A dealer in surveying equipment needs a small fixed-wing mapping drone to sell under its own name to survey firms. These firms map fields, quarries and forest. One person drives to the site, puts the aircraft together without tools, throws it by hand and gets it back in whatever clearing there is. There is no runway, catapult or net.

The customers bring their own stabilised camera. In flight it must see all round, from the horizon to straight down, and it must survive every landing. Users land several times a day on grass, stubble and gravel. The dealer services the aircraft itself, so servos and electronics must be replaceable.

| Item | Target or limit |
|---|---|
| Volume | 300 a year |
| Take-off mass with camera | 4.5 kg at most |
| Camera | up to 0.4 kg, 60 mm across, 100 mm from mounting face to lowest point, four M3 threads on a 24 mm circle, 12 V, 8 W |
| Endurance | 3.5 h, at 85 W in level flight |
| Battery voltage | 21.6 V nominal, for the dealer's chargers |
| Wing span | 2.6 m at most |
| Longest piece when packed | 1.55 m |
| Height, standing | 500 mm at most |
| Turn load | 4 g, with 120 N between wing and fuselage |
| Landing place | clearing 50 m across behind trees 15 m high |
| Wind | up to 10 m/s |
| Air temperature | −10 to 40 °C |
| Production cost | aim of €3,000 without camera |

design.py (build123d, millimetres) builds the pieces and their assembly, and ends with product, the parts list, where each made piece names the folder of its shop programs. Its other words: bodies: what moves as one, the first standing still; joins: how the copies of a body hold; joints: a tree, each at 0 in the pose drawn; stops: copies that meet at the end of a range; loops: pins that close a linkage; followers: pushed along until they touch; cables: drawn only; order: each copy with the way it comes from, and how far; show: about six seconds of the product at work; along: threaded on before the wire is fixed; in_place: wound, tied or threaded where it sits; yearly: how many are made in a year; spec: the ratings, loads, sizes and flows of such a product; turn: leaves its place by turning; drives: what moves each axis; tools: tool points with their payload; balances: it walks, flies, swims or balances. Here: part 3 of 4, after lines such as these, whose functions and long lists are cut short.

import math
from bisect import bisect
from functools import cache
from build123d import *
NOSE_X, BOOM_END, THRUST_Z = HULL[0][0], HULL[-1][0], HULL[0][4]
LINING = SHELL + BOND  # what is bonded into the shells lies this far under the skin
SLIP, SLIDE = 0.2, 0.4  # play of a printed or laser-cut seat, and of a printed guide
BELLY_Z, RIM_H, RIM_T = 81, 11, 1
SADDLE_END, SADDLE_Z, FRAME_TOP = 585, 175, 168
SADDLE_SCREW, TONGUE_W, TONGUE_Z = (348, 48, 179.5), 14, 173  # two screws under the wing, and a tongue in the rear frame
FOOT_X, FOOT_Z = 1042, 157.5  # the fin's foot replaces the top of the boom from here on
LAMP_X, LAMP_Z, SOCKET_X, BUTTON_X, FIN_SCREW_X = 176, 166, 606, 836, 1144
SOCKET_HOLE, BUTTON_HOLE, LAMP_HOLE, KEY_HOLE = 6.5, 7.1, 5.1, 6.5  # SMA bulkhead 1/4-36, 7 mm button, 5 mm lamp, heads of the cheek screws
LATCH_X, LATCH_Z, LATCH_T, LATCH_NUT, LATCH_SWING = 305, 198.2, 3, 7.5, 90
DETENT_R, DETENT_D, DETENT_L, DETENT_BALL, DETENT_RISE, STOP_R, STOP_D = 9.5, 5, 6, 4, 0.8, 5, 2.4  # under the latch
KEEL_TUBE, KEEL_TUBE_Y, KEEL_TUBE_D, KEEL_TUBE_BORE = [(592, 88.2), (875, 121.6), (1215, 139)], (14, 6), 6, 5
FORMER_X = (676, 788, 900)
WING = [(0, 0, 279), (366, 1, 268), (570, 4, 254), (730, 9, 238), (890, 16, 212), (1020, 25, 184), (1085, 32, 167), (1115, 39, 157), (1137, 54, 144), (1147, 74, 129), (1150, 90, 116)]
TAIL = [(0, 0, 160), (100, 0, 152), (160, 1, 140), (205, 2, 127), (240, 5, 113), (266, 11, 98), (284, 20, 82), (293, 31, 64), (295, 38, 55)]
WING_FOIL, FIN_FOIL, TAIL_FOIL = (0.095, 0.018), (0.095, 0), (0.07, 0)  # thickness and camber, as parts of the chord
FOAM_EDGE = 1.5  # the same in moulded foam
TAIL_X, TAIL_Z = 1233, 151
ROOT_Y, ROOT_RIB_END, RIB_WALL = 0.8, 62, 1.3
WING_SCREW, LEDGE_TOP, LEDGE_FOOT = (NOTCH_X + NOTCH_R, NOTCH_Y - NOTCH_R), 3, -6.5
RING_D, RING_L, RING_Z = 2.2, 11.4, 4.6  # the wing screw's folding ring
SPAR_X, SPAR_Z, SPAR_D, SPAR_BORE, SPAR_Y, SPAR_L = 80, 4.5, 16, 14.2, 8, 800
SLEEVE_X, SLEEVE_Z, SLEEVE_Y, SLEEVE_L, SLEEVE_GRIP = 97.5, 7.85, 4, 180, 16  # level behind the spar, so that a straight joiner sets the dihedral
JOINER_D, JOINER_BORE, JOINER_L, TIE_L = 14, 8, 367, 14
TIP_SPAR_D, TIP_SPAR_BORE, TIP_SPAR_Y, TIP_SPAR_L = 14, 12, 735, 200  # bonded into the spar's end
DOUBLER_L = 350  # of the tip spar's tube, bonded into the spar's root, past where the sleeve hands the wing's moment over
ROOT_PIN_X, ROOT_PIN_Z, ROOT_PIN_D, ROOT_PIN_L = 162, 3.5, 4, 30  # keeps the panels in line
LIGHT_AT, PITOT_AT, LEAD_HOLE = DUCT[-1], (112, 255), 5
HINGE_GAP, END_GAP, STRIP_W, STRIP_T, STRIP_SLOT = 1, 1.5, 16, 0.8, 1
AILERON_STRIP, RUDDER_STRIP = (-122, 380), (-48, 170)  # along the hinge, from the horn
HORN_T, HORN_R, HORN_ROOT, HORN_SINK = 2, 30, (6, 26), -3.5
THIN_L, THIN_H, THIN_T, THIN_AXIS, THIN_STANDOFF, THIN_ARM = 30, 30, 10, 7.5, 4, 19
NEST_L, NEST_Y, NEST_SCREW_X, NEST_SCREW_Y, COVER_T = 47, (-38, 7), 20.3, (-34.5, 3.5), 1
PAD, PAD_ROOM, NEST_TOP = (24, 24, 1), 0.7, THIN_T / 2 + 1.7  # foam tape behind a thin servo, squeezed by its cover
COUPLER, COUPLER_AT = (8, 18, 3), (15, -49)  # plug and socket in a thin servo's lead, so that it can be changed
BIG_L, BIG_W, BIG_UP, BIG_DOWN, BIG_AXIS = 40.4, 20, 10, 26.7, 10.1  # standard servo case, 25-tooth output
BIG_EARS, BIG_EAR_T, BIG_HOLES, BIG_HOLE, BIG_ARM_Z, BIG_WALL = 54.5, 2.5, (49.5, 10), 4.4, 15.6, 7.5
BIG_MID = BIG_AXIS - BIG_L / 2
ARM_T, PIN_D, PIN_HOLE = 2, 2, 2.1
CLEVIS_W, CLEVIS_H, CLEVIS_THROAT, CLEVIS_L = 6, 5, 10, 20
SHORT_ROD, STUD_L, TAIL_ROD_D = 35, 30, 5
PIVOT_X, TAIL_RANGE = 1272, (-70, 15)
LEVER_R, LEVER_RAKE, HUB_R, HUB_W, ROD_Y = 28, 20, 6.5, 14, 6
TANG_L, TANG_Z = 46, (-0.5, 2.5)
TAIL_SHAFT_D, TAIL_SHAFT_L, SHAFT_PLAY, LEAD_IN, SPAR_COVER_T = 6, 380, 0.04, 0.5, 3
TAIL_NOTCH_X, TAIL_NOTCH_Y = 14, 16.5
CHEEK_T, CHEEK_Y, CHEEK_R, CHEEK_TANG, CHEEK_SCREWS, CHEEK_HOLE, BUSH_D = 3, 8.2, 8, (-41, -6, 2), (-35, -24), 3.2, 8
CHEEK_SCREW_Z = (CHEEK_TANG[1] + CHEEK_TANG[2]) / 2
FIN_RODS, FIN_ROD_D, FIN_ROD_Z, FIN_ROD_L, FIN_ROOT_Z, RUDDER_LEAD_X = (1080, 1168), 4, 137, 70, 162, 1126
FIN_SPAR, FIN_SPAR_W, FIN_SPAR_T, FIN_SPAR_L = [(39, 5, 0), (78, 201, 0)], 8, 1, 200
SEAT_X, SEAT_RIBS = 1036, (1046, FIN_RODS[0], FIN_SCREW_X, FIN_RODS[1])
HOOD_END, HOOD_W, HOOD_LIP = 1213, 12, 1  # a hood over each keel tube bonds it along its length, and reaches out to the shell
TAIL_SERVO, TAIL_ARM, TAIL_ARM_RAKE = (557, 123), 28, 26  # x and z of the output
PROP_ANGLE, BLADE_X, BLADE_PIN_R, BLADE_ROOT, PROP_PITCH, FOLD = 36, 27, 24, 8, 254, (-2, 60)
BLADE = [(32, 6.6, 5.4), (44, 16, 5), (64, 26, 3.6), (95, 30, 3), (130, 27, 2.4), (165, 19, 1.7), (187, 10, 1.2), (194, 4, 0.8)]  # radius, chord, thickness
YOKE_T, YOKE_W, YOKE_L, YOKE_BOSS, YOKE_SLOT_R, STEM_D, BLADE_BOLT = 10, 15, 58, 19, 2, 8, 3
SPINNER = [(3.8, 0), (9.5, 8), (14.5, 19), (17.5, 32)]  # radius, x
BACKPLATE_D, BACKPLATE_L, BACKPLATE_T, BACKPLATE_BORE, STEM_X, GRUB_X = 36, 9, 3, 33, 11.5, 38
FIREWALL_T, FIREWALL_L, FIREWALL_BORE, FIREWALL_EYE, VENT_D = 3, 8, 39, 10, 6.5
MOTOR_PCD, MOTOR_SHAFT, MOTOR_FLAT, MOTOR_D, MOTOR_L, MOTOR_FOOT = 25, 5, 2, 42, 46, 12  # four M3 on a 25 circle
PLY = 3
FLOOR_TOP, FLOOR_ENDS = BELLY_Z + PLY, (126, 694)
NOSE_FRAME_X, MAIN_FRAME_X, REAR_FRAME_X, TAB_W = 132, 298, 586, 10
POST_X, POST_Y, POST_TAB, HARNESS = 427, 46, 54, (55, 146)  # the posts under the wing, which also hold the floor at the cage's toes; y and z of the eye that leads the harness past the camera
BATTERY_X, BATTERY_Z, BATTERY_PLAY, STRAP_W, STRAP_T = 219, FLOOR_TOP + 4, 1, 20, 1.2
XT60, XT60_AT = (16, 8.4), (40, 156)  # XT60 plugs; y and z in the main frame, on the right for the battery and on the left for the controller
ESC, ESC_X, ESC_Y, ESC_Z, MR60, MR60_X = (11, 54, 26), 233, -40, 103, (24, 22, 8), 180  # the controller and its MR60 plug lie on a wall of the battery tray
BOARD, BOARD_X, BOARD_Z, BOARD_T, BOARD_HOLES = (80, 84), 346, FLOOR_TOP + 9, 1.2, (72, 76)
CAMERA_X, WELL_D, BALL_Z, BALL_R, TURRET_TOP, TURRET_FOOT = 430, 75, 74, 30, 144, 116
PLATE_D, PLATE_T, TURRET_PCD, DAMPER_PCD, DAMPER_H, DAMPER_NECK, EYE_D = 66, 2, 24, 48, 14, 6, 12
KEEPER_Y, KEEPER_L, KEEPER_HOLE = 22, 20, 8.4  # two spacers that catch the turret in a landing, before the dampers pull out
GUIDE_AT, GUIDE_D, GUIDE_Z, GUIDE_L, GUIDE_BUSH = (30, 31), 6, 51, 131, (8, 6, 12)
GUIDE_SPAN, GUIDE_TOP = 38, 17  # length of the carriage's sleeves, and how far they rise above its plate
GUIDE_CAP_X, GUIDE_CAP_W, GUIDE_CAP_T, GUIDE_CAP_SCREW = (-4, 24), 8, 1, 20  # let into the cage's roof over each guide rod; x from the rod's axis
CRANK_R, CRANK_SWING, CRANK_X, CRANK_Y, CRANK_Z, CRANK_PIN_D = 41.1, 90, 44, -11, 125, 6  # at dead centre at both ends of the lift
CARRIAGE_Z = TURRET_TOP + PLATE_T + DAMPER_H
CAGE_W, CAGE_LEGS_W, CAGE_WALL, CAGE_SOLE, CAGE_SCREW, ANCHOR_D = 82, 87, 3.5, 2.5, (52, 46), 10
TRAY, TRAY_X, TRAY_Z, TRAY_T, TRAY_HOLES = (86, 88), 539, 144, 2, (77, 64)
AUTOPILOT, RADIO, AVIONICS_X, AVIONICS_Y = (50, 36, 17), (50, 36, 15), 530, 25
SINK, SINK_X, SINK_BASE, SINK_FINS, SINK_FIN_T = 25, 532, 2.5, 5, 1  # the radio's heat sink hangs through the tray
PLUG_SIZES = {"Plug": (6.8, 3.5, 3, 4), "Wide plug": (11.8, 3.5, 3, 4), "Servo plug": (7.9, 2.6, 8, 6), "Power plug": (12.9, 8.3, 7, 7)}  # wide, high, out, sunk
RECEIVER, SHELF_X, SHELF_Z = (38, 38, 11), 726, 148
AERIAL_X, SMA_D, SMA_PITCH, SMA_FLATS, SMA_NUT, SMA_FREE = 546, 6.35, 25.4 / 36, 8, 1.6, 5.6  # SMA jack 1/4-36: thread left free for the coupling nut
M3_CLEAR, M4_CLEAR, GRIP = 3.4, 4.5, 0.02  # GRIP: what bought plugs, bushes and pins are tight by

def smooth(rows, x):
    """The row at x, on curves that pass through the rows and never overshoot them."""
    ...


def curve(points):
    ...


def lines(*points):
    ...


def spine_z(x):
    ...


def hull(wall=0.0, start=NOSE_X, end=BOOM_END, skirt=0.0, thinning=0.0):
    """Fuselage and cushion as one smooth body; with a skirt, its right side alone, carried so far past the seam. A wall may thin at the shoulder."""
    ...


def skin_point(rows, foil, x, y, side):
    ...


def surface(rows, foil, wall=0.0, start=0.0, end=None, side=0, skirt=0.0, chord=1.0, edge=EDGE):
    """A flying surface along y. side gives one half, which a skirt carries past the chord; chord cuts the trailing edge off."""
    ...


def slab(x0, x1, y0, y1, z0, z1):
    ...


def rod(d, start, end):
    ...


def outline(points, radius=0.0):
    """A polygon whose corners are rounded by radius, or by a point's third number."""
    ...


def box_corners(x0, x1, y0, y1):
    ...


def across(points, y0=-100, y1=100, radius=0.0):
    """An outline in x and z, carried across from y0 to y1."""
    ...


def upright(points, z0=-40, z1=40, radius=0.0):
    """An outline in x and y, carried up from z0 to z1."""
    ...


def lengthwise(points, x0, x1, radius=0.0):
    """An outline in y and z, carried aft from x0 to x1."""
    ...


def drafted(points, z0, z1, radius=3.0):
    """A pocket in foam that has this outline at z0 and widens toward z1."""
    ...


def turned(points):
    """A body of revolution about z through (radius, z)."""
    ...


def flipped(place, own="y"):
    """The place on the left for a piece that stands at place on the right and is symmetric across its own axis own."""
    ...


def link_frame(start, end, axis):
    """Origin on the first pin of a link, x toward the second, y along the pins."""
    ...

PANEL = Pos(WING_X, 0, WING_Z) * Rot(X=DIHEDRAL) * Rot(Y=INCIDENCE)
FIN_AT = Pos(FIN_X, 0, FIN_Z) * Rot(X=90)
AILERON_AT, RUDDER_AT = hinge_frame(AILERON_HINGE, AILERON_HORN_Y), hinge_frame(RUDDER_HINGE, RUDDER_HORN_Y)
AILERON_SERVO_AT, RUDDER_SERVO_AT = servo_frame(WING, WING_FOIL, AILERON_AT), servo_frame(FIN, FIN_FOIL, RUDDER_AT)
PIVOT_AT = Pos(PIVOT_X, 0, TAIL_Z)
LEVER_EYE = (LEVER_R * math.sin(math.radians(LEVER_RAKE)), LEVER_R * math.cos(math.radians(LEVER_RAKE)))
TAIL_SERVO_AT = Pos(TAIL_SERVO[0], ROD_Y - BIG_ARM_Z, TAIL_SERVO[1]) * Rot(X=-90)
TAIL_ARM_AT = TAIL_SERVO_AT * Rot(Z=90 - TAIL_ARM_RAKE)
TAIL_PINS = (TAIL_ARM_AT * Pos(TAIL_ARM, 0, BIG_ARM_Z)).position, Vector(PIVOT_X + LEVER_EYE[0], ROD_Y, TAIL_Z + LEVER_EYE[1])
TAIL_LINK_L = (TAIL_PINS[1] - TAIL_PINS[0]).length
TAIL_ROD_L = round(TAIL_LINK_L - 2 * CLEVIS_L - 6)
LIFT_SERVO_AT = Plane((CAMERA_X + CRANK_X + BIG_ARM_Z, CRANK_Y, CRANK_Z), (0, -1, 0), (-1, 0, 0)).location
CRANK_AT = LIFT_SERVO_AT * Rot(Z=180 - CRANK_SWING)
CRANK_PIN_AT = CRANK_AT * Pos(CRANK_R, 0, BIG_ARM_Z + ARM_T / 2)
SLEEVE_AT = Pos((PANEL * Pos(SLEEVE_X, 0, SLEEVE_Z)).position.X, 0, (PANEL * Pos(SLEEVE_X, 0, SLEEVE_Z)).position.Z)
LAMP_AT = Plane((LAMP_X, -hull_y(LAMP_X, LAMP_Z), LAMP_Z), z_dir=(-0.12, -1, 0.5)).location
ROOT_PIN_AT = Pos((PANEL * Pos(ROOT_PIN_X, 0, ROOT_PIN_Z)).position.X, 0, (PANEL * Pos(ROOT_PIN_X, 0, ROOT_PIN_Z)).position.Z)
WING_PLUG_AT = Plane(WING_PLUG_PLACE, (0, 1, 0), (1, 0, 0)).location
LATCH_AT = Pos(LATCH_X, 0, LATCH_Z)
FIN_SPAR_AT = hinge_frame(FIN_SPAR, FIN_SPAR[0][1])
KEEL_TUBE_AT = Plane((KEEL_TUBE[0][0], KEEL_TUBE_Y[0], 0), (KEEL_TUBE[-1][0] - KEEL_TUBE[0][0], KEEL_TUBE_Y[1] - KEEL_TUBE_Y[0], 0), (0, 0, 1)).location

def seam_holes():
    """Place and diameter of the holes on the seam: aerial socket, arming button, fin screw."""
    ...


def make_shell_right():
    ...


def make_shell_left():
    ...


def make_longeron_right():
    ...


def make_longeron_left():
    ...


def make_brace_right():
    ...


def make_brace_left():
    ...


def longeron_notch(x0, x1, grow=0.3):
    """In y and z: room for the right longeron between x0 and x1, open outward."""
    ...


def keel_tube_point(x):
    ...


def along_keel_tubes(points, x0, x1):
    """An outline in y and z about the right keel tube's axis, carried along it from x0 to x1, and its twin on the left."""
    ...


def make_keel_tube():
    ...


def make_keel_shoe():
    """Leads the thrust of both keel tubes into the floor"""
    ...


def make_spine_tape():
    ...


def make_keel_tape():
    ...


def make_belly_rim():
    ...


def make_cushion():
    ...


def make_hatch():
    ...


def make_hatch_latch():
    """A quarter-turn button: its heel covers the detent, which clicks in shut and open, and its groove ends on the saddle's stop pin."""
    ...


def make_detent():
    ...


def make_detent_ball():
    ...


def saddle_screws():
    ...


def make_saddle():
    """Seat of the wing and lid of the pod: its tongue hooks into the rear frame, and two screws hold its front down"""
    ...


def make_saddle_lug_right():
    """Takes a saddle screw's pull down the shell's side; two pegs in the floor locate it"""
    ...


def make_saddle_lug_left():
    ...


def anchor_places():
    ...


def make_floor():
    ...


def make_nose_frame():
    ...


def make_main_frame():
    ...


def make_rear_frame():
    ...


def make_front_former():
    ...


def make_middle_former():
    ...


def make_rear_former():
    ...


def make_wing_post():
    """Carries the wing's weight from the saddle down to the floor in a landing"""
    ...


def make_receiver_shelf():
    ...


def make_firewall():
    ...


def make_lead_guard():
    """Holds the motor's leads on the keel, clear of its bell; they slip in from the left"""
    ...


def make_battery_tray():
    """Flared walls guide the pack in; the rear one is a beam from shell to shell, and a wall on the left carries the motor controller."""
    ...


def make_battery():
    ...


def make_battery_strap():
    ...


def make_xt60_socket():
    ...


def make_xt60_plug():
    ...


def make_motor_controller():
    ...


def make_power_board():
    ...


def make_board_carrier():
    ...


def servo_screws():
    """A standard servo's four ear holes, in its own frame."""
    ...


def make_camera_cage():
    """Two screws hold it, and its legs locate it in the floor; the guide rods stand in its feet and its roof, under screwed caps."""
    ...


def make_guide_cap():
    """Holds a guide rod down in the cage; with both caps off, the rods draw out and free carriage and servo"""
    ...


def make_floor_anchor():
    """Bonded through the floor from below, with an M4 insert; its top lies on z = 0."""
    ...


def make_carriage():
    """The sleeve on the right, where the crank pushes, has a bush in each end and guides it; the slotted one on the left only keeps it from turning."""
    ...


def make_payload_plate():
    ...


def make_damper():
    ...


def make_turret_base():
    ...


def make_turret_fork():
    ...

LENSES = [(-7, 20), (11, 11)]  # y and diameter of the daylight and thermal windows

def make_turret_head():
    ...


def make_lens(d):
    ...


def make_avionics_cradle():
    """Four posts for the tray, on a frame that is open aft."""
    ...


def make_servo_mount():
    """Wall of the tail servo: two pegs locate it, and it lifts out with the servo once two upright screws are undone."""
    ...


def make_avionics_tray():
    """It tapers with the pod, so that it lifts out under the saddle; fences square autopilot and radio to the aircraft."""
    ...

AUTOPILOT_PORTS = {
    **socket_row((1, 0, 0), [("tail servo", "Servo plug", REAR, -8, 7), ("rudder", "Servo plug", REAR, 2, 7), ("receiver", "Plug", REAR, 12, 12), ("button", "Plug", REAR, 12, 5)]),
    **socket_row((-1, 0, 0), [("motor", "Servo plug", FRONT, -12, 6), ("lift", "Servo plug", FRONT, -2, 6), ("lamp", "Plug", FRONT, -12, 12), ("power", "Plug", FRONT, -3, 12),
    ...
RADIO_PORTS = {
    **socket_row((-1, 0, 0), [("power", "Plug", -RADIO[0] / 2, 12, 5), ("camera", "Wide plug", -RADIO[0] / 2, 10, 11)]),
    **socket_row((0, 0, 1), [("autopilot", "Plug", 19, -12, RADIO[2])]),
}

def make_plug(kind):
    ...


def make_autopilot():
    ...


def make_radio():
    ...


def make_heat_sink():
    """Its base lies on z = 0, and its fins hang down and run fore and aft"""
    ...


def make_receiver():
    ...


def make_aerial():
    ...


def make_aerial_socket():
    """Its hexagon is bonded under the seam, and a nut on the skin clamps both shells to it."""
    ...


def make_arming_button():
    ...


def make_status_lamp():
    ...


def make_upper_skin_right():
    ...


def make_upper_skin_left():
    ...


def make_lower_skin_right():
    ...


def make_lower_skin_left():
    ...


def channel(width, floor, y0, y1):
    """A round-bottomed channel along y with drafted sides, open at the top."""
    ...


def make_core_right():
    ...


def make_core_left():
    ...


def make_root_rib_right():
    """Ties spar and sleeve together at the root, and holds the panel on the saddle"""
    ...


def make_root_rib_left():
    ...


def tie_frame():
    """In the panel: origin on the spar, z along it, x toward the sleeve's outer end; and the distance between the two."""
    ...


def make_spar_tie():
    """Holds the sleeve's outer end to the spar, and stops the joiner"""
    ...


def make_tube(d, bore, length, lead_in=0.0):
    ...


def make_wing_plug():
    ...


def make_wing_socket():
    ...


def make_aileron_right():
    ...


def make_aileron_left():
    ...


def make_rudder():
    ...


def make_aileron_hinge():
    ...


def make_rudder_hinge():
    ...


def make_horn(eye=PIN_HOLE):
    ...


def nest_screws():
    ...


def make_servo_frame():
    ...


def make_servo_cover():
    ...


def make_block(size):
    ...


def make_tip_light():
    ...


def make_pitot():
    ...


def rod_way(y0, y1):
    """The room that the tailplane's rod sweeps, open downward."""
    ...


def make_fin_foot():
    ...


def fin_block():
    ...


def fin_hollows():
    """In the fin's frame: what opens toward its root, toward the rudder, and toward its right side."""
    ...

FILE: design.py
def make_fin():
    with BuildPart() as fin:
        add(fin_block())
        for hollows in fin_hollows():
            add(hollows, mode=Mode.SUBTRACT)
    return fin.part


def make_fin_seat():
    """Bonded into the boom, whose opening it bridges: sockets of the fin's rods, seats of the keel tubes, and the plug that carries the tail cheeks"""
    plug_x, groove = PIVOT_X + CHEEK_TANG[0] - 2, (KEEL_TUBE_D + SLIP) / 2
    hood = groove + RIB_WALL
    with BuildPart() as seat:
        add([slab(SEAT_X, BOOM_END, -0.7, 0.7, 120, FOOT_Z), slab(plug_x - 30, BOOM_END, -2, 2, 120, FOOT_Z)])  # keel web
        add([slab(x - 1.5, x + 1.5, -20, 20, 120, FOOT_Z) for x in SEAT_RIBS] + [rod(8, (x, 0, 120), (x, 0, FOOT_Z)) for x in SEAT_RIBS[1:]])
        add(slab(plug_x, BOOM_END, -20, 20, 120, FOOT_Z))
        add(along_keel_tubes([(-hood, -HOOD_LIP), (HOOD_W, -HOOD_LIP), (HOOD_W, hood), (-hood, hood, hood - 0.05)], SEAT_RIBS[0], HOOD_END))
        add(hull(LINING, 1000, BOOM_END + 6), mode=Mode.INTERSECT)
        add(along_keel_tubes([(-groove, -20), (groove, -20), (groove, groove, groove - 0.05), (-groove, groove, groove - 0.05)], SEAT_X, KEEL_TUBE[-1][0]), mode=Mode.SUBTRACT)
        for x in SEAT_RIBS:
            (inside, low), *_ = longeron_notch(x - 2, x + 2)
            _, y, z = keel_tube_point(x)
            for notch in (box_corners(y, 20, 0, z - 2), box_corners(inside, 20, low, 170)):
                add([lengthwise([(side * v, *rest) for v, *rest in notch], x - 5, x + 5) for side in (1, -1)], mode=Mode.SUBTRACT)
        add([rod(FIN_ROD_D + 0.1, (x, 0, FIN_ROD_Z), (x, 0, 170)) for x in FIN_RODS], mode=Mode.SUBTRACT)
        add(rod(M3_CLEAR, (FIN_SCREW_X, 0, 110), (FIN_SCREW_X, 0, 170)), mode=Mode.SUBTRACT)
        add(rod_way(ROD_Y - 3.2, 20) & slab(0, FIN_RODS[1] + 6, 0, 30, 0, 200), mode=Mode.SUBTRACT)
        add([rod(LEAD_HOLE, (SEAT_X, -8, 144), (FIN_RODS[0] + 6, -8, 144)), rod(12, (RUDDER_LEAD_X, -5, FOOT_Z - 2), (RUDDER_LEAD_X, 5, FOOT_Z - 2))], mode=Mode.SUBTRACT)  # rudder servo's lead
        add([PIVOT_AT * slab(CHEEK_TANG[0] - SLIP, 0, *y, CHEEK_TANG[1] - 0.1, CHEEK_TANG[2] + 0.1) for y in ((CHEEK_Y, 20), (-20, -CHEEK_Y))], mode=Mode.SUBTRACT)
        add([PIVOT_AT * rod(d, (x, side * y, CHEEK_SCREW_Z), (x, side * 20, CHEEK_SCREW_Z))
             for x in CHEEK_SCREWS for side in (1, -1) for d, y in ((4, CHEEK_Y - 5), (3.2, 0), (KEY_HOLE, CHEEK_Y + CHEEK_T))], mode=Mode.SUBTRACT)  # M3 inserts
        add(PIVOT_AT * upright(box_corners(CHEEK_TANG[0], CHEEK_SCREWS[1] + 3, -6, 6), CHEEK_TANG[2] + 0.5, 20, 2), mode=Mode.SUBTRACT)
    return seat.part


def cheek_outline():
    x, low, high = CHEEK_TANG
    with BuildSketch() as shape:
        Circle(CHEEK_R)
        add(outline([(x, low, 1), (-14, low, 10), (0, -CHEEK_R), (0, 0), (-4, CHEEK_R - 1.1), (-13, high, 10), (x, high, 1)]))
    return shape.sketch


def make_tail_cheek():
    with BuildPart() as cheek:
        extrude(cheek_outline(), CHEEK_T, dir=(0, 0, 1))
        Hole(BUSH_D / 2)
        with Locations(*[(x, CHEEK_SCREW_Z) for x in CHEEK_SCREWS]):
            Hole(CHEEK_HOLE / 2)
    return cheek.part


def lever_outline(horn=True):
    """Hub and tang of the tail lever, and its horn, seen from the left."""
    with BuildSketch() as shape:
        Circle(HUB_R)
        add(outline([(0, TANG_Z[0]), (TANG_L, TANG_Z[0]), (TANG_L, TANG_Z[1]), (0, TANG_Z[1])]))
        if horn:
            with Locations(Rot(Z=-LEVER_RAKE)):
                add(outline([(-3.8, 0), (3.8, 0), (3, LEVER_R), (-3, LEVER_R)]))
            with Locations(LEVER_EYE):
                Circle(3.01)
        offset(amount=3.2)  # inside corners are left round by the cutter
        offset(amount=-3.2)
    return shape.sketch


def make_tail_lever():
    with BuildPart() as lever:
        extrude(lever_outline(horn=False), HUB_W, dir=(0, 0, 1))
        extrude(lever_outline(), HORN_T, dir=(0, 0, 1))
        with Locations((0, 0, HUB_W)):
            CounterSinkHole(TAIL_SHAFT_D / 2, TAIL_SHAFT_D / 2 + LEAD_IN, counter_sink_angle=90)
        with Locations(LEVER_EYE):
            Hole(PIN_HOLE / 2)
        add(rod(3, (0, -10, HUB_W / 2), (0, 0, HUB_W / 2)), mode=Mode.SUBTRACT)  # M3 set screw
    return lever.part


def tailplane_block():
    return Pos(TAIL_X - PIVOT_X) * surface(TAIL, TAIL_FOIL, start=-TAIL[-1][0], edge=FOAM_EDGE)


def tailplane_hollows():
    """Notch for the boom, groove for the shaft and pocket for the lever's tang: all open at the bottom."""
    under = Rot(X=180)
    return [under * drafted(box_corners(-60, TAIL_NOTCH_X, -TAIL_NOTCH_Y, TAIL_NOTCH_Y), -9, 15, 4),
            under * channel(TAIL_SHAFT_D - 0.2, -TAIL_SHAFT_D / 2, -TAIL_SHAFT_L / 2 - 0.5, TAIL_SHAFT_L / 2 + 0.5),
            under * drafted(box_corners(0, TANG_L + 0.3, -HUB_W / 2 - 0.1, HUB_W / 2 + 0.1), -TANG_Z[1], 15, 0.5)]


def make_tailplane():
    with BuildPart() as tailplane:
        add(tailplane_block())
        add(tailplane_hollows(), mode=Mode.SUBTRACT)
    return tailplane.part


SPAR_COVER_L = TAIL_SHAFT_L / 2 - TAIL_NOTCH_Y - 1


def make_spar_cover():
    with BuildPart() as cover:
        with BuildSketch():
            Rectangle(TAIL_SHAFT_D + 0.2, SPAR_COVER_L)
        extrude(amount=SPAR_COVER_T)
    return cover.part


# ======== Propeller and motor; z runs aft

def make_spinner():
    (tip, _), (base, length) = SPINNER[0], SPINNER[-1]
    with BuildPart() as spinner:
        with BuildSketch(Plane.XZ):
            with BuildLine():
                Spline(*SPINNER)
                Polyline((base, length), (base - 1.4, length), (13, 19), (9, STEM_X - 0.2), (1.7, STEM_X - 0.2), (1.7, 3.2), (2.9, 3.2), (2.9, 0), (tip, 0))
            make_face()
        revolve(axis=Axis.Z)
        add(slab(-30, 30, -YOKE_W / 2 - 0.3, YOKE_W / 2 + 0.3, BLADE_X - YOKE_T / 2 - 0.3, 40), mode=Mode.SUBTRACT)
    return spinner.part


def make_backplate():
    return turned([(STEM_D / 2, 0), (BACKPLATE_D / 2, 0), (BACKPLATE_D / 2, BACKPLATE_L), (BACKPLATE_BORE / 2, BACKPLATE_L), (BACKPLATE_BORE / 2, BACKPLATE_T), (STEM_D / 2, BACKPLATE_T)])


def yoke_outline():
    slot = BLADE_ROOT / 2 + 0.1
    with BuildSketch() as shape:
        RectangleRounded(YOKE_L, YOKE_W, 1.5)
        Circle(YOKE_BOSS / 2)
        fillet([v for v in shape.vertices() if abs(v.X) < YOKE_BOSS / 2 and abs(abs(v.Y) - YOKE_W / 2) < 0.01], 5)
        with Locations(Rot(Z=0), Rot(Z=180)):
            add(outline(box_corners(BLADE_PIN_R - 5.2, YOKE_L, -slot, slot), YOKE_SLOT_R), mode=Mode.SUBTRACT)
    return shape.sketch


def make_yoke():
    with BuildPart() as yoke:
        extrude(yoke_outline(), YOKE_T / 2, both=True)
        Hole(STEM_D / 2)
        add([rod(BLADE_BOLT + 0.1, (x, -10, 0), (x, 10, 0)) for x in (-BLADE_PIN_R, BLADE_PIN_R)], mode=Mode.SUBTRACT)
    return yoke.part


def blade_section(radius):
    """A lens-shaped section, twisted to the propeller's pitch."""
    _, chord, thick = smooth(BLADE, radius)
    at = Pos(radius - BLADE_PIN_R) * Rot(X=math.degrees(math.atan(PROP_PITCH / (2 * math.pi * radius))))
    front, back = ([(at * Pos(0, chord * (k / 8 - 0.5), side * thick / 2 * (1 - 0.75 * (k / 4 - 1) ** 2))).position for k in range(9)] for side in (1, -1))
    return Wire([curve(front), *lines(front[-1], back[-1]), curve(back[::-1]), *lines(back[0], front[0])])


def make_blade():
    """Origin on the hinge bolt, x outward; the two heels stop it in the yoke, open, and folded to 2 degrees short of the belly."""
    fold = math.radians(FOLD[1] - 2.5)
    touch = (-5 * math.cos(fold), 5 * math.sin(fold))
    with BuildPart() as blade:
        with BuildSketch(Plane.XZ):
            with BuildLine():
                Polyline(touch, (touch[0] + 4.5 * math.sin(fold), touch[1] + 4.5 * math.cos(fold)), (10, 3.8), (10, -3.8), (-1, -4.8), (-5, -4.8), (-5, 0))
                RadiusArc((-5, 0), touch, 5)
            make_face()
        extrude(amount=BLADE_ROOT / 2, both=True)
        chamfer([e for f in blade.faces().filter_by(Axis.Y) for e in f.edges()], 1.1)
        add(Solid.make_loft([blade_section(BLADE[0][0] + (BLADE[-1][0] - BLADE[0][0]) * math.sin(k * math.pi / 36)) for k in range(18)]))
        add(rod(BLADE_BOLT + 0.1, (0, -10, 0), (0, 10, 0)), mode=Mode.SUBTRACT)
    return blade.part


def make_propeller_adapter():
    seat = BLADE_X + YOKE_T / 2 + BACKPLATE_T
    with BuildPart() as adapter:
        add(turned([(0, STEM_X + 9.5), (1.5, STEM_X + 9.5), (1.5, STEM_X), (STEM_D / 2, STEM_X), (STEM_D / 2, seat), (6.5, seat), (6.5, NOSE_X - 2), (4.5, NOSE_X - 1),
                    (MOTOR_SHAFT / 2, NOSE_X - 1), (MOTOR_SHAFT / 2, STEM_X + 11.5), (0, STEM_X + 11.5)]))
        add(rod(3, (0, 0, GRUB_X), (10, 0, GRUB_X)), mode=Mode.SUBTRACT)  # M3 set screw
    return adapter.part


def make_motor_base():
    with BuildPart() as base:
        add(turned([(2.55, 0), (18, 0), (18, MOTOR_FOOT), (6.5, MOTOR_FOOT), (6.5, MOTOR_L - 3.1), (2.55, MOTOR_L - 3.1)]))  # its tube holds the two ball bearings
        with PolarLocations(MOTOR_PCD / 2, 4):
            Hole(1.5)
        with PolarLocations(MOTOR_PCD / 2, 4, 45):
            Hole(VENT_D / 2)
    return base.part

def make_motor_windings():
    with BuildPart() as stator:
        add(Pos(0, 0, MOTOR_FOOT + 2) * turned([(6.5, 0), (16, 0, 1.5), (16, 3), (17.5, 3), (17.5, 23), (16, 23), (16, 26, 1.5), (6.5, 26)]))
        with PolarLocations(15, 12):
            Box(12, 1.4, 2 * MOTOR_L, mode=Mode.SUBTRACT)
    return stator.part


def make_motor_bell():
    r = MOTOR_D / 2
    with BuildPart() as bell:
        add(turned([(0, -22), (MOTOR_SHAFT / 2, -22), (MOTOR_SHAFT / 2, MOTOR_L - 3), (17.8, MOTOR_L - 3), (17.8, MOTOR_FOOT + 1.5), (r, MOTOR_FOOT + 1.5), (r, MOTOR_L - 3), (r - 3, MOTOR_L), (0, MOTOR_L)]))
        with Locations((0, 0, MOTOR_L)):
            with PolarLocations(12, 6):
                Hole(3.5, 4)
        flat = GRUB_X - NOSE_X - FIREWALL_T
        add(slab(MOTOR_FLAT, 5, -5, 5, flat - 2.5, flat + 2.5), mode=Mode.SUBTRACT)  # flat for the set screw
    return bell.part


# ======== Servos, links and standard parts

def make_thin_servo():
    with BuildPart() as case:
        add(upright(box_corners(THIN_AXIS - THIN_L / 2, THIN_AXIS + THIN_L / 2, -THIN_STANDOFF - THIN_H, -THIN_STANDOFF), -THIN_T / 2, THIN_T / 2, 1))
        add(rod(5.1, (0, -THIN_STANDOFF - 7, 0), (0, 0, 0)), mode=Mode.SUBTRACT)
    return case.part


def make_thin_servo_arm():
    with BuildPart() as arm:
        add(across([(-3.4, 0), (-2.4, -THIN_ARM - 2.6, 2), (2.4, -THIN_ARM - 2.6, 2), (3.4, 0)], -ARM_T / 2, ARM_T / 2))
        add([rod(7, (0, 0.1 - THIN_STANDOFF, 0), (0, ARM_T / 2, 0)), rod(5, (0, -THIN_STANDOFF - 6.9, 0), (0, 0, 0)), rod(4, (0, 0, 0), (0, 2.2, 0))])
        add(rod(PIN_HOLE, (0, -3, -THIN_ARM), (0, 3, -THIN_ARM)), mode=Mode.SUBTRACT)
    return arm.part


def make_standard_servo():
    with BuildPart() as case:
        add(upright(box_corners(BIG_AXIS - BIG_L, BIG_AXIS, -BIG_W / 2, BIG_W / 2), -BIG_DOWN, BIG_UP, 1))
        add(upright(box_corners(BIG_MID - BIG_EARS / 2, BIG_MID + BIG_EARS / 2, -BIG_W / 2, BIG_W / 2), 0, BIG_EAR_T, 1.6))
        add([rod(13, (0, 0, 0), (0, 0, BIG_UP + 1.6)), rod(10, (-8, 0, 0), (-8, 0, BIG_UP + 1.6))])
        add([rod(6, (0, 0, 3), (0, 0, 20)), *(rod(BIG_HOLE, (x, y, -1), (x, y, 4)) for x, y in servo_screws())], mode=Mode.SUBTRACT)
    return case.part


def standard_servo_arm(reach, hole, thick, boss):
    """Output shaft with the aluminium arm that is screwed onto its spline."""
    top = BIG_ARM_Z + ARM_T / 2
    with BuildPart() as arm:
        add(upright([(0, -4.5), (reach + 3.2, -3, 2.5), (reach + 3.2, 3, 2.5), (0, 4.5)], top - thick, top))
        add([rod(10, (0, 0, BIG_UP + 1.7), (0, 0, top)), rod(5.9, (0, 0, 3.1), (0, 0, top)), rod(5.5, (reach, 0, top - boss), (reach, 0, top))])
        add(rod(hole, (reach, 0, 0), (reach, 0, 20)), mode=Mode.SUBTRACT)
    return arm.part


def make_tail_servo_arm():
    return standard_servo_arm(TAIL_ARM, PIN_HOLE, ARM_T, ARM_T)


def make_lift_crank():
    return standard_servo_arm(CRANK_R, 3, 4, 5)


def make_clevis():
    with BuildPart() as clevis:
        add(across([(-2.8, -CLEVIS_H / 2, 2), (CLEVIS_THROAT + 2, -CLEVIS_H / 2), (CLEVIS_THROAT + 2, CLEVIS_H / 2), (-2.8, CLEVIS_H / 2, 2)], -CLEVIS_W / 2, CLEVIS_W / 2))
        add(rod(CLEVIS_H - 0.1, (CLEVIS_THROAT, 0, 0), (CLEVIS_L, 0, 0)))
        add([slab(-5, CLEVIS_THROAT, -ARM_T / 2 - 0.15, ARM_T / 2 + 0.15, -5, 5), rod(PIN_D - GRIP, (0, -5, 0), (0, 5, 0)), rod(3, (CLEVIS_THROAT + 1, 0, 0), (30, 0, 0))], mode=Mode.SUBTRACT)
    return clevis.part


def make_clevis_pin():
    return turned([(0, -CLEVIS_W), (PIN_D / 2 - 0.3, -CLEVIS_W), (PIN_D / 2, 0.3 - CLEVIS_W), (PIN_D / 2, 0), (1.8, 0), (1.8, 0.8), (0, 0.8)])


def make_screw(d, length, head_d, head_h, crown=0.3, socket=0.0):
    with BuildPart() as screw:
        add(turned([(0, -length), (0.38 * d, -length), (d / 2, 0.12 * d - length), (d / 2, 0), (head_d / 2, 0), (head_d / 2, head_h, crown), (0, head_h)]))
        with BuildSketch(Plane.XY.offset(head_h)):
            if socket:
                RegularPolygon(socket / 2, 6, major_radius=False)
            else:
                Rectangle(head_d / 2, 0.6)
                Rectangle(0.6, head_d / 2)
        extrude(amount=-head_h / 2, mode=Mode.SUBTRACT)
    return screw.part


def make_cap_screw(length):
    return make_screw(3, length, 5.5, 3, socket=2.5)


def make_button_screw(length, d=3):
    return make_screw(d, length, 1.9 * d, 0.55 * d, 1.4, socket=(d + 1) / 2)


def make_wing_screw():
    with BuildPart() as screw:
        add(turned([(0, -16), (2, -16), (2.5, -15.5), (2.5, 0), (10, 0), (10, RING_Z - RING_D / 2), (6, RING_Z - RING_D / 2), (6, 7, 0.5), (0, 7)]))
        with Locations((0, 0, 4)):
            with PolarLocations(10.4, 16):
                Cylinder(1, 10, mode=Mode.SUBTRACT)
        add([rod(RING_D + 0.1, (0, side * 3.5, RING_Z), (0, side * 6.5, RING_Z)) for side in (1, -1)], mode=Mode.SUBTRACT)
    return screw.part


def make_wing_screw_ring():
    """Lies flat in the wing's notch; folded up, it stands above the skin to turn the screw by."""
    with BuildPart() as ring:
        with BuildLine() as path:
            Polyline((0, -3.7), (0, -8.5), (RING_L, -8.5), (RING_L, 8.5), (0, 8.5), (0, 3.7))
            fillet([v for v in path.vertices() if v.X > 1], 7.5)
            fillet([v for v in path.vertices() if v.X < 1 and abs(v.Y) > 8], 1.5)
        with BuildSketch(Plane.XZ.offset(3.7)):
            Circle(RING_D / 2)
        sweep(path=path.wire())
    return ring.part


def make_nut(d, flats, height, collar=0.0):
    with BuildPart() as nut:
        with BuildSketch():
            RegularPolygon(flats / 2, 6, major_radius=False)
            Circle(d / 2, mode=Mode.SUBTRACT)
        extrude(amount=height)
        if collar:
            add(turned([(d / 2, height), (0.47 * flats, height), (0.4 * flats, height + collar), (d / 2, height + collar)]))  # nylon insert
    return nut.part


def make_insert(d, length):
    return turned([(d / 2, 0), (d / 2 + 0.5, 0), (d / 2 + 0.5, -length), (d / 2, -length)])


def make_stud(length):
    return turned([(0, 0), (1.5, 0), (1.5, -length), (0, -length)])


def make_bush(bore, d, length, flange):
    r = bore / 2 + 0.03
    return turned([(r, 1), (flange / 2, 1), (flange / 2, 0), (d / 2 + GRIP, 0), (d / 2 + GRIP, 1.4 - length), (d / 2 - 0.25, 1 - length), (r, 1 - length)])


def make_set_screw():
    with BuildPart() as screw:
        add(turned([(0, 0), (1.5, 0), (1.5, -3.64), (1.15, -4), (0, -4)]))
        with BuildSketch():
            RegularPolygon(0.75, 6, major_radius=False)
        extrude(amount=-1.6, mode=Mode.SUBTRACT)
    return screw.part


# ======== Where the pieces stand

def sides(place, own="y"):
    return [place, flipped(place, own)]


def controls(aileron, rudder, own="y"):
    """Places at the right aileron, the left aileron and the rudder."""
    return [*sides(PANEL * aileron, own), FIN_AT * rudder]


def in_nests(place, own):
    return controls(AILERON_SERVO_AT * place, RUDDER_SERVO_AT * place, own)


def under_wing(x, y):
    """Origin under the panel's lower skin, z out of it."""
    p, aft, out = (skin_point(WING, WING_FOIL, x + a, y + b, -1) for a, b in ((0, 0), (1, 0), (0, 1)))
    return PANEL * Plane(p, aft - p, (out - p).cross(aft - p)).location * Pos(0, 0, 0.04)


def short_link(servo, hinge):
    """Frame and length of the link from a thin servo's arm to its horn."""
    start, end = (servo * Pos(0, 0, -THIN_ARM)).position, (hinge * Pos(0, 0, -HORN_R)).position
    return link_frame(start, end, Plane(hinge).y_dir), (end - start).length


OVER = Rot(X=180)
ALONG_Y, AGAINST_Y, ALONG_X, AGAINST_X = Rot(X=-90), Rot(X=90), Rot(Y=90), Rot(Y=-90)  # turn a piece's z that way
PANELS, HINGES = sides(PANEL), controls(AILERON_AT, RUDDER_AT)
COVERS = in_nests(Pos(THIN_AXIS, 0, -THIN_T / 2 - COVER_T), "x")
AILERON_LINK, RUDDER_LINK = short_link(AILERON_SERVO_AT, AILERON_AT), short_link(RUDDER_SERVO_AT, RUDDER_AT)
LINKS = [*zip(controls(AILERON_LINK[0], RUDDER_LINK[0]), (AILERON_LINK[1], AILERON_LINK[1], RUDDER_LINK[1])), (link_frame(*TAIL_PINS, Vector(0, 1, 0)), TAIL_LINK_L)]
TAIL_LINK_AT = LINKS[-1][0]
WING_SCREWS = sides(PANEL * Pos(*WING_SCREW, LEDGE_TOP))
LIGHTS, PITOT_PLACE = sides(under_wing(*LIGHT_AT)), under_wing(*PITOT_AT) * OVER
PROP_AT = Plane((0, 0, THRUST_Z), (0, math.cos(math.radians(PROP_ANGLE)), math.sin(math.radians(PROP_ANGLE))), (1, 0, 0)).location
BLADES = [PROP_AT * Rot(Z=a) * Pos(BLADE_PIN_R, 0, BLADE_X) for a in (0, 180)]
FIREWALL_AT = Plane.YZ.offset(NOSE_X).location * Pos(0, THRUST_Z)
MOTOR_AT = FIREWALL_AT * Pos(0, 0, FIREWALL_T)
ESC_AT, MR60_AT = Pos(ESC_X, ESC_Y - ESC[0] / 2, ESC_Z) * Rot(Z=90), Pos(MR60_X, ESC_Y, ESC_Z) * ALONG_Y
XT60_PLACES = [Plane.YZ.offset(MAIN_FRAME_X).location * Pos(side * XT60_AT[0], XT60_AT[1]) for side in (1, -1)]
DETENT_AT, WING_PLUGS, RINGS = LATCH_AT * Pos(DETENT_R), sides(WING_PLUG_AT, "x"), [at * Pos(0, 0, RING_Z) for at in WING_SCREWS]
CAGE_AT, CARRIAGE_AT, BALL_AT = (Pos(CAMERA_X, 0, z) for z in (FLOOR_TOP, CARRIAGE_Z, BALL_Z))
GUIDES = [Pos(GUIDE_AT[0], side * GUIDE_AT[1]) for side in (1, -1)]
GUIDE_BUSHES = [CARRIAGE_AT * GUIDES[0] * Pos(0, 0, GUIDE_TOP) * end for end in (Location(), Pos(0, 0, -GUIDE_SPAN) * OVER)]
AUTOPILOT_AT, RADIO_AT = (Pos(AVIONICS_X, side * AVIONICS_Y, TRAY_Z + TRAY_T) for side in (-1, 1))
PORTS = {prefix + name: (kind, unit * at) for prefix, unit, ports in (("", AUTOPILOT_AT, AUTOPILOT_PORTS), ("radio ", RADIO_AT, RADIO_PORTS)) for name, (kind, at) in ports.items()}
PLUGS = {name: f"{kind}-{n}" for kind in PLUG_SIZES for n, name in enumerate((p for p in PORTS if PORTS[p][0] == kind), 1)}
POSTS = [Plane((POST_X + PLY / 2 - side * PLY / 2, 0, FLOOR_TOP), (0, side, 0), (side, 0, 0)).location for side in (1, -1)]
KEEPERS = [Pos(CAMERA_X, side * KEEPER_Y, TURRET_TOP + PLATE_T) for side in (1, -1)]
ANCHORS = [Pos(x, y, FLOOR_TOP) for x, y in anchor_places()]
CHEEK_SEATS = [PIVOT_AT * Pos(x, side * CHEEK_Y, CHEEK_SCREW_Z) * Rot(X=-90 * side) for side in (1, -1) for x in CHEEK_SCREWS]
COUPLERS = [*sides(PANEL * AILERON_SERVO_AT * Pos(*COUPLER_AT, COUPLER[2] / 2)), Plane((1104, -5, 147), (0, 0, 1), (0, -1, 0)).location]
AERIAL_AT, RECEIVER_AT = Pos(AERIAL_X, 0, spine_z(AERIAL_X) - 1), Pos(SHELF_X, 0, SHELF_Z + RIB_WALL)
SOCKET_AT, BUTTON_AT, FIN_SCREW_AT = (at for at, _ in seam_holes())

if __name__ == "__main__":
    thin_servo, thin_arm, thin_frame, servo_cover, standard_servo = make_thin_servo(), make_thin_servo_arm(), make_servo_frame(), make_servo_cover(), make_standard_servo()
    horn, clevis, clevis_pin, short_rod, stud = make_horn(), make_clevis(), make_clevis_pin(), make_stud(SHORT_ROD), make_stud(STUD_L)
    cover_screw, board_screw, servo_screw = make_screw(2.2, 6.5, 4.2, 1.83, 1.2), make_screw(2.9, 9.5, 5.5, 2.41, 1.4), make_screw(3.5, 9.5, 6.6, 2.9, 1.6)
    m3_screw, turret_screw, blade_bolt, lock_nut = make_button_screw(8), make_button_screw(6), make_cap_screw(20), make_nut(3, 5.5, 2.4, 1.6)
    guide_rod, guide_bush, guide_cap, damper = make_tube(GUIDE_D, 0, GUIDE_L, LEAD_IN), make_bush(GUIDE_D, *GUIDE_BUSH), make_guide_cap(), make_damper()
    keeper, keeper_washer, xt60_socket, xt60_plug = make_tube(6, 3, KEEPER_L), make_tube(11, 3.7, 0.8), make_xt60_socket(), make_xt60_plug()
    plug, wide_plug, servo_plug, power_plug = (make_plug(kind) for kind in PLUG_SIZES)
    post, anchor, m4_insert, m4_screw, servo_pad, coupler = make_wing_post(), make_floor_anchor(), make_insert(4, 6), make_button_screw(10, 4), make_block(PAD), make_block(COUPLER)
    cheek, tail_bush, cheek_insert, fin_rod = make_tail_cheek(), make_bush(TAIL_SHAFT_D, BUSH_D, 4, 12), make_insert(3, 5), make_tube(FIN_ROD_D, 0, FIN_ROD_L, LEAD_IN)
    spar, aileron_hinge, tip_light, wing_screw, wing_insert = make_tube(SPAR_D, SPAR_BORE, SPAR_L), make_aileron_hinge(), make_tip_light(), make_wing_screw(), make_insert(5, 7)
    blade, spar_cover, set_screw, jam_nut = make_blade(), make_spar_cover(), make_set_screw(), make_nut(3, 5.5, 1.5)
    sleeve, spar_tie, tip_spar, keel_tube = make_tube(SPAR_D, SPAR_BORE, SLEEVE_L), make_spar_tie(), make_tube(TIP_SPAR_D, TIP_SPAR_BORE, TIP_SPAR_L, 0.3), make_keel_tube()
    wing_plug, wing_socket, ring, doubler = make_wing_plug(), make_wing_socket(), make_wing_screw_ring(), make_tube(TIP_SPAR_D, TIP_SPAR_BORE, DOUBLER_L, 0.3)
    assembly = Compound(children=[
        Location() * make_shell_right(),  # Right shell-1
        Location() * make_shell_left(),  # Left shell-1
        Location() * make_longeron_right(),  # Right longeron-1
        Location() * make_longeron_left(),  # Left longeron-1
        Location() * make_brace_right(),  # Right brace-1
        Location() * make_brace_left(),  # Left brace-1
        *[at * keel_tube for at in sides(KEEL_TUBE_AT)],  # Keel tube
        Location() * make_keel_shoe(),  # Keel shoe-1
        Plane.YZ.offset(FORMER_X[0]).location * Pos(0, FLOOR_TOP) * make_front_former(),  # Front former-1
        Plane.YZ.offset(FORMER_X[1]).location * Pos(0, FLOOR_TOP) * make_middle_former(),  # Middle former-1
        Plane.YZ.offset(FORMER_X[2]).location * Pos(0, FLOOR_TOP) * make_rear_former(),  # Rear former-1
        Location() * make_spine_tape(),  # Spine tape-1
        Location() * make_keel_tape(),  # Keel tape-1
        Location() * make_belly_rim(),  # Belly rim-1
        Location() * make_cushion(),  # Cushion-1
        Location() * make_hatch(),  # Hatch-1
        LATCH_AT * make_hatch_latch(),  # Hatch latch-1
        LATCH_AT * Pos(0, 0, LATCH_T) * make_tube(7, 3.2, 1),  # Friction washer-1
        LATCH_AT * Pos(0, 0, LATCH_T + 0.8) * make_button_screw(16),  # Latch screw-1
        LATCH_AT * Pos(0, 0, -LATCH_NUT) * OVER * lock_nut,  # Latch nut-1
        DETENT_AT * make_detent(),  # Detent-1
        DETENT_AT * make_detent_ball(),  # Detent ball-1
        Location() * make_saddle(),  # Saddle-1
        *[at * wing_socket for at in WING_PLUGS],  # Wing socket
        *[at * Pos(0, 0, LEDGE_FOOT - LEDGE_TOP) * wing_insert for at in WING_SCREWS],  # Wing insert
        Location() * make_saddle_lug_right(),  # Right saddle lug-1
        Location() * make_saddle_lug_left(),  # Left saddle lug-1
        *[at * Pos(0, 0, SADDLE_Z - SADDLE_SCREW[2]) * m4_insert for at in saddle_screws()],  # Lug insert
        *[at * m4_screw for at in saddle_screws()],  # Saddle screw
        Pos(0, 0, BELLY_Z) * make_floor(),  # Floor-1
        Plane.YZ.offset(NOSE_FRAME_X).location * Pos(0, FLOOR_TOP) * make_nose_frame(),  # Nose frame-1
        Plane.YZ.offset(MAIN_FRAME_X).location * Pos(0, FLOOR_TOP) * make_main_frame(),  # Main frame-1
        Plane.YZ.offset(REAR_FRAME_X).location * Pos(0, FLOOR_TOP) * make_rear_frame(),  # Rear frame-1
        *[at * post for at in POSTS],  # Wing post
        Location() * make_receiver_shelf(),  # Receiver shelf-1
        RECEIVER_AT * make_receiver(),  # Satellite receiver-1
        AERIAL_AT * make_aerial(),  # Aerial-1
        SOCKET_AT * make_aerial_socket(),  # Aerial socket-1
        SOCKET_AT * make_nut(SMA_D, SMA_FLATS, SMA_NUT),  # Aerial socket nut-1
        BUTTON_AT * make_arming_button(),  # Arming button-1
        LAMP_AT * Pos(0, 0, -6) * make_status_lamp(),  # Status lamp-1
        FIREWALL_AT * make_firewall(),  # Firewall-1
        MOTOR_AT * make_motor_base(),  # Motor base-1
        MOTOR_AT * make_motor_windings(),  # Motor windings-1
        MOTOR_AT * Rot(Z=PROP_ANGLE) * make_motor_bell(),  # Motor rotor-1
        *[FIREWALL_AT * at * OVER * m3_screw for at in PolarLocations(MOTOR_PCD / 2, 4)],  # Motor screw
        ESC_AT * make_motor_controller(),  # Motor controller-1
        MR60_AT * make_block(MR60),  # Motor plug-1
        Location() * make_lead_guard(),  # Lead guard-1
        PROP_AT * make_propeller_adapter(),  # Propeller adapter-1
        PROP_AT * Pos(MOTOR_FLAT + 4, 0, GRUB_X) * ALONG_X * set_screw,  # Set screw-2
        PROP_AT * Pos(0, 0, BLADE_X + YOKE_T / 2) * make_backplate(),  # Backplate-1
        PROP_AT * Pos(0, 0, BLADE_X) * make_yoke(),  # Yoke-1
        PROP_AT * Pos(0, 0, BLADE_X - YOKE_T / 2) * OVER * make_nut(STEM_D, 13, 6.8, 2.4),  # Propeller nut-1
        PROP_AT * make_spinner(),  # Spinner-1
        PROP_AT * Pos(0, 0, 3.2) * OVER * make_cap_screw(16),  # Spinner screw-1
        *[at * blade for at in BLADES],  # Propeller blade
        *[at * ALONG_Y * Pos(0, 0, YOKE_W / 2) * blade_bolt for at in BLADES],  # Blade bolt
        *[at * AGAINST_Y * Pos(0, 0, YOKE_W / 2) * lock_nut for at in BLADES],  # Blade nut
        Pos(BATTERY_X, 0, FLOOR_TOP) * make_battery_tray(),  # Battery tray-1
        Pos(BATTERY_X, 0, BATTERY_Z) * make_battery(),  # Battery-1
        Pos(BATTERY_X, 0, FLOOR_TOP) * make_battery_strap(),  # Battery strap-1
        XT60_PLACES[0] * xt60_socket,  # Battery socket-1
        XT60_PLACES[0] * xt60_plug,  # Battery plug-1
        XT60_PLACES[1] * xt60_socket,  # Controller socket-1
        XT60_PLACES[1] * xt60_plug,  # Controller plug-1
        Pos(BOARD_X, 0, FLOOR_TOP) * make_board_carrier(),  # Board carrier-1
        Pos(BOARD_X, 0, BOARD_Z) * make_power_board(),  # Power board-1
        *[Pos(BOARD_X, 0, BOARD_Z + BOARD_T) * at * board_screw for at in GridLocations(*BOARD_HOLES, 2, 2)],  # Board screw
        CAGE_AT * make_camera_cage(),  # Camera cage-1
        *[at * anchor for at in ANCHORS],  # Floor anchor
        *[at * m4_insert for at in ANCHORS],  # Anchor insert
        *[at * Pos(0, 0, CAGE_SOLE) * m4_screw for at in ANCHORS],  # Anchor screw
        *[Pos(CAMERA_X, 0, GUIDE_Z) * at * guide_rod for at in GUIDES],  # Guide rod
        *[Pos(CAMERA_X, 0, GUIDE_Z + GUIDE_L) * at * guide_cap for at in GUIDES],  # Guide cap
        *[Pos(CAMERA_X, 0, GUIDE_Z + GUIDE_L + GUIDE_CAP_T) * at * Pos(GUIDE_CAP_SCREW) * cover_screw for at in GUIDES],  # Guide screw
        *[at * guide_bush for at in GUIDE_BUSHES],  # Guide bush
        CARRIAGE_AT * make_carriage(),  # Carriage-1
        CRANK_AT * make_lift_crank(),  # Lift crank-1
        CRANK_PIN_AT * make_tube(CRANK_PIN_D, 3.2, 5),  # Crank pin-1
        CRANK_PIN_AT * Pos(0, 0, 5) * make_button_screw(10),  # Crank screw-1
        *[CARRIAGE_AT * at * Pos(0, 0, -DAMPER_H / 2) * damper for at in PolarLocations(DAMPER_PCD / 2, 4, 45)],  # Damper
        Pos(CAMERA_X, 0, TURRET_TOP) * make_payload_plate(),  # Payload plate-1
        *[Pos(CAMERA_X, 0, TURRET_TOP + PLATE_T) * at * turret_screw for at in PolarLocations(TURRET_PCD / 2, 4)],  # Turret screw
        *[at * keeper for at in KEEPERS],  # Keeper
        *[at * Pos(0, 0, KEEPER_L) * keeper_washer for at in KEEPERS],  # Keeper washer
        *[at * end * m3_screw for end in (Pos(0, 0, -PLATE_T) * OVER, Pos(0, 0, KEEPER_L + 0.8)) for at in KEEPERS],  # Keeper screw
        Pos(CAMERA_X, 0, TURRET_TOP) * make_turret_base(),  # Turret base-1
        BALL_AT * make_turret_fork(),  # Turret fork-1
        BALL_AT * make_turret_head(),  # Turret head-1
        BALL_AT * Pos(0, LENSES[0][0], -19) * make_lens(LENSES[0][1]),  # Daylight lens-1
        BALL_AT * Pos(0, LENSES[1][0], -19) * make_lens(LENSES[1][1]),  # Thermal lens-1
        Pos(TRAY_X, 0, FLOOR_TOP) * make_avionics_cradle(),  # Avionics cradle-1
        Pos(0, 0, FLOOR_TOP) * make_servo_mount(),  # Servo mount-1
        Pos(TRAY_X, 0, TRAY_Z) * make_avionics_tray(),  # Avionics tray-1
        *[Pos(TRAY_X, 0, TRAY_Z + TRAY_T) * at * board_screw for at in GridLocations(*TRAY_HOLES, 2, 2)],  # Tray screw
        AUTOPILOT_AT * make_autopilot(),  # Autopilot-1
        RADIO_AT * make_radio(),  # Radio-1
        RADIO_AT * Pos(SINK_X - AVIONICS_X) * make_heat_sink(),  # Heat sink-1
        *[at * plug for kind, at in PORTS.values() if kind == "Plug"],  # Plug
        PORTS["radio camera"][1] * wide_plug,  # Wide plug-1
        *[at * servo_plug for kind, at in PORTS.values() if kind == "Servo plug"],  # Servo plug
        PORTS["servo power"][1] * power_plug,  # Power plug-1
        *[at * standard_servo for at in (TAIL_SERVO_AT, LIFT_SERVO_AT)],  # Standard servo
        *[at * Pos(x, y, BIG_EAR_T) * servo_screw for at in (TAIL_SERVO_AT, LIFT_SERVO_AT) for x, y in servo_screws()],  # Servo screw
        TAIL_ARM_AT * make_tail_servo_arm(),  # Tail servo arm-1
        TAIL_LINK_AT * ALONG_X * Pos(0, 0, (TAIL_LINK_L - TAIL_ROD_L) / 2) * make_tube(TAIL_ROD_D, 3.1, TAIL_ROD_L),  # Tail rod-1
        *[TAIL_LINK_AT * Pos(x) * AGAINST_X * stud for x in (CLEVIS_THROAT + 2, TAIL_LINK_L - CLEVIS_THROAT - 2 - STUD_L)],  # Rod stud
        *[at * Pos((length - SHORT_ROD) / 2) * AGAINST_X * short_rod for at, length in LINKS[:3]],  # Link rod
        *[at * end * clevis for at, length in LINKS for end in (Location(), Pos(length) * Rot(Z=180))],  # Clevis
        *[at * end * Pos(CLEVIS_L) * ALONG_X * jam_nut for at, length in LINKS for end in (Location(), Pos(length) * Rot(Z=180))],  # Jam nut
        *[at * Pos(x, CLEVIS_W / 2) * ALONG_Y * clevis_pin for at, length in LINKS for x in (0, length)],  # Clevis pin
        PANELS[0] * make_upper_skin_right(),  # Right upper skin-1
        PANELS[1] * make_upper_skin_left(),  # Left upper skin-1
        PANELS[0] * make_lower_skin_right(),  # Right lower skin-1
        PANELS[1] * make_lower_skin_left(),  # Left lower skin-1
        PANELS[0] * make_core_right(),  # Right core-1
        PANELS[1] * make_core_left(),  # Left core-1
        PANELS[0] * make_root_rib_right(),  # Right root rib-1
        PANELS[1] * make_root_rib_left(),  # Left root rib-1
        *[at * spar for at in sides(PANEL * Pos(SPAR_X, SPAR_Y, SPAR_Z) * ALONG_Y)],  # Spar
        *[at * tip_spar for at in sides(PANEL * Pos(SPAR_X, TIP_SPAR_Y, SPAR_Z) * ALONG_Y)],  # Tip spar
        *[at * doubler for at in sides(PANEL * Pos(SPAR_X, SPAR_Y, SPAR_Z) * ALONG_Y)],  # Spar doubler
        *[at * sleeve for at in sides(SLEEVE_AT * Pos(0, SLEEVE_Y) * ALONG_Y)],  # Sleeve
        *[at * spar_tie for at in sides(PANEL * tie_frame()[0])],  # Spar tie
        SLEEVE_AT * Pos(0, -JOINER_L / 2) * ALONG_Y * make_tube(JOINER_D, JOINER_BORE, JOINER_L, 2 * LEAD_IN),  # Joiner-1
        ROOT_PIN_AT * Pos(0, -ROOT_PIN_L / 2) * ALONG_Y * make_tube(ROOT_PIN_D, 0, ROOT_PIN_L, LEAD_IN),  # Root pin-1
        *[at * wing_plug for at in WING_PLUGS],  # Wing plug
        *[at * wing_screw for at in WING_SCREWS],  # Wing screw
        *[at * ring for at in RINGS],  # Wing screw ring
        LIGHTS[0] * tip_light,  # Right tip light-1
        LIGHTS[1] * tip_light,  # Left tip light-1
        PITOT_PLACE * make_pitot(),  # Pitot-1
        HINGES[0] * make_aileron_right(),  # Right aileron-1
        HINGES[1] * make_aileron_left(),  # Left aileron-1
        *[at * aileron_hinge for at in sides(PANEL * AILERON_AT * Pos(0, sum(AILERON_STRIP) / 2, -STRIP_T / 2))],  # Aileron hinge
        *[at * Pos(0, HORN_T / 2) * AGAINST_Y * horn for at in HINGES],  # Horn
        *[at * thin_frame for at in in_nests(Pos(THIN_AXIS), "x")],  # Servo frame
        *[at * servo_pad for at in in_nests(Pos(THIN_AXIS, -THIN_STANDOFF - THIN_H / 2, THIN_T / 2 + PAD_ROOM), "x")],  # Servo pad
        *[at * coupler for at in COUPLERS],  # Lead coupler
        *[at * thin_servo for at in in_nests(Location(), "z")],  # Thin servo
        *[at * thin_arm for at in in_nests(Location(), "x")],  # Thin servo arm
        *[at * servo_cover for at in COVERS],  # Servo cover
        *[at * Pos(x, y) * OVER * cover_screw for at in COVERS for x, y in nest_screws()],  # Cover screw
        FIN_AT * make_fin(),  # Fin-1
        FIN_AT * FIN_SPAR_AT * Pos(0, FIN_SPAR_L / 2, FIN_SPAR_W / 2) * make_block((FIN_SPAR_T, FIN_SPAR_L, FIN_SPAR_W)),  # Fin spar-1
        Location() * make_fin_foot(),  # Fin foot-1
        HINGES[2] * make_rudder(),  # Rudder-1
        HINGES[2] * Pos(0, sum(RUDDER_STRIP) / 2, -STRIP_T / 2) * make_rudder_hinge(),  # Rudder hinge-1
        Location() * make_fin_seat(),  # Fin seat-1

        *[Pos(x, 0, FIN_ROD_Z) * fin_rod for x in FIN_RODS],  # Fin rod
        Pos(FIN_SCREW_X, 0, FOOT_Z) * OVER * make_insert(3, 4),  # Fin insert-1
        FIN_SCREW_AT * Pos(0, 0, 0.1) * make_button_screw(35),  # Fin screw-1
        *[PIVOT_AT * Pos(0, y) * AGAINST_Y * cheek for y in (CHEEK_Y + CHEEK_T, -CHEEK_Y)],  # Tail cheek
        *[at * cheek_insert for at in CHEEK_SEATS],  # Cheek insert
        *[at * Pos(0, 0, CHEEK_T) * m3_screw for at in CHEEK_SEATS],  # Cheek screw
        *[at * tail_bush for at in sides(PIVOT_AT * Pos(0, CHEEK_Y) * AGAINST_Y)],  # Tail bush
        PIVOT_AT * Pos(0, HUB_W / 2) * AGAINST_Y * make_tail_lever(),  # Tail lever-1
        PIVOT_AT * OVER * Pos(0, 0, (TAIL_SHAFT_D - SHAFT_PLAY) / 2 + 4) * set_screw,  # Set screw-1
        PIVOT_AT * Pos(0, -TAIL_SHAFT_L / 2) * ALONG_Y * make_tube(TAIL_SHAFT_D - SHAFT_PLAY, 0, TAIL_SHAFT_L, LEAD_IN),  # Tail shaft-1
        PIVOT_AT * make_tailplane(),  # Tailplane-1
        *[at * spar_cover for at in sides(PIVOT_AT * Pos(0, (TAIL_SHAFT_L - SPAR_COVER_L) / 2, -TAIL_SHAFT_D / 2 - SPAR_COVER_T))],  # Spar cover
    ])


# ======== The product

def point(place, x=0.0, y=0.0, z=0.0):
    return [round(v, 3) for v in (place * Pos(x, y, z)).position]


def way(place, x=0.0, y=0.0, z=0.0):
    return [round(v, 5) for v in (place * Pos(x, y, z)).position - place.position]


def copies(name, *numbers):
    return [f"{name}-{n}" for n in numbers]


def run(name, first, count):
    return copies(name, *range(first, first + count))


def made(name, material, finish, **more):
    return {name: {"folder": name.lower().replace(" ", "_"), "material": material, "finish": finish, **more}}


def bought(name, what, finish=None, material=None, grams=None, **more):
    return {name: {"bought": what, **{k: v for k, v in (("finish", finish), ("material", material), ("grams", grams)) if v}, **more}}


def tapped(start, end, d=3, pitch=0.5, male=False):
    return {"male": male, "d": d, "pitch": pitch, "from": list(start), "to": list(end)}


def joined(how, piece, *others):
    return [[piece, other, how] for other in others]


def put(names, source=(0, 0, 1), travel=300):
    return {"put": [names] if isinstance(names, str) else names, "from": list(source), "travel": travel}
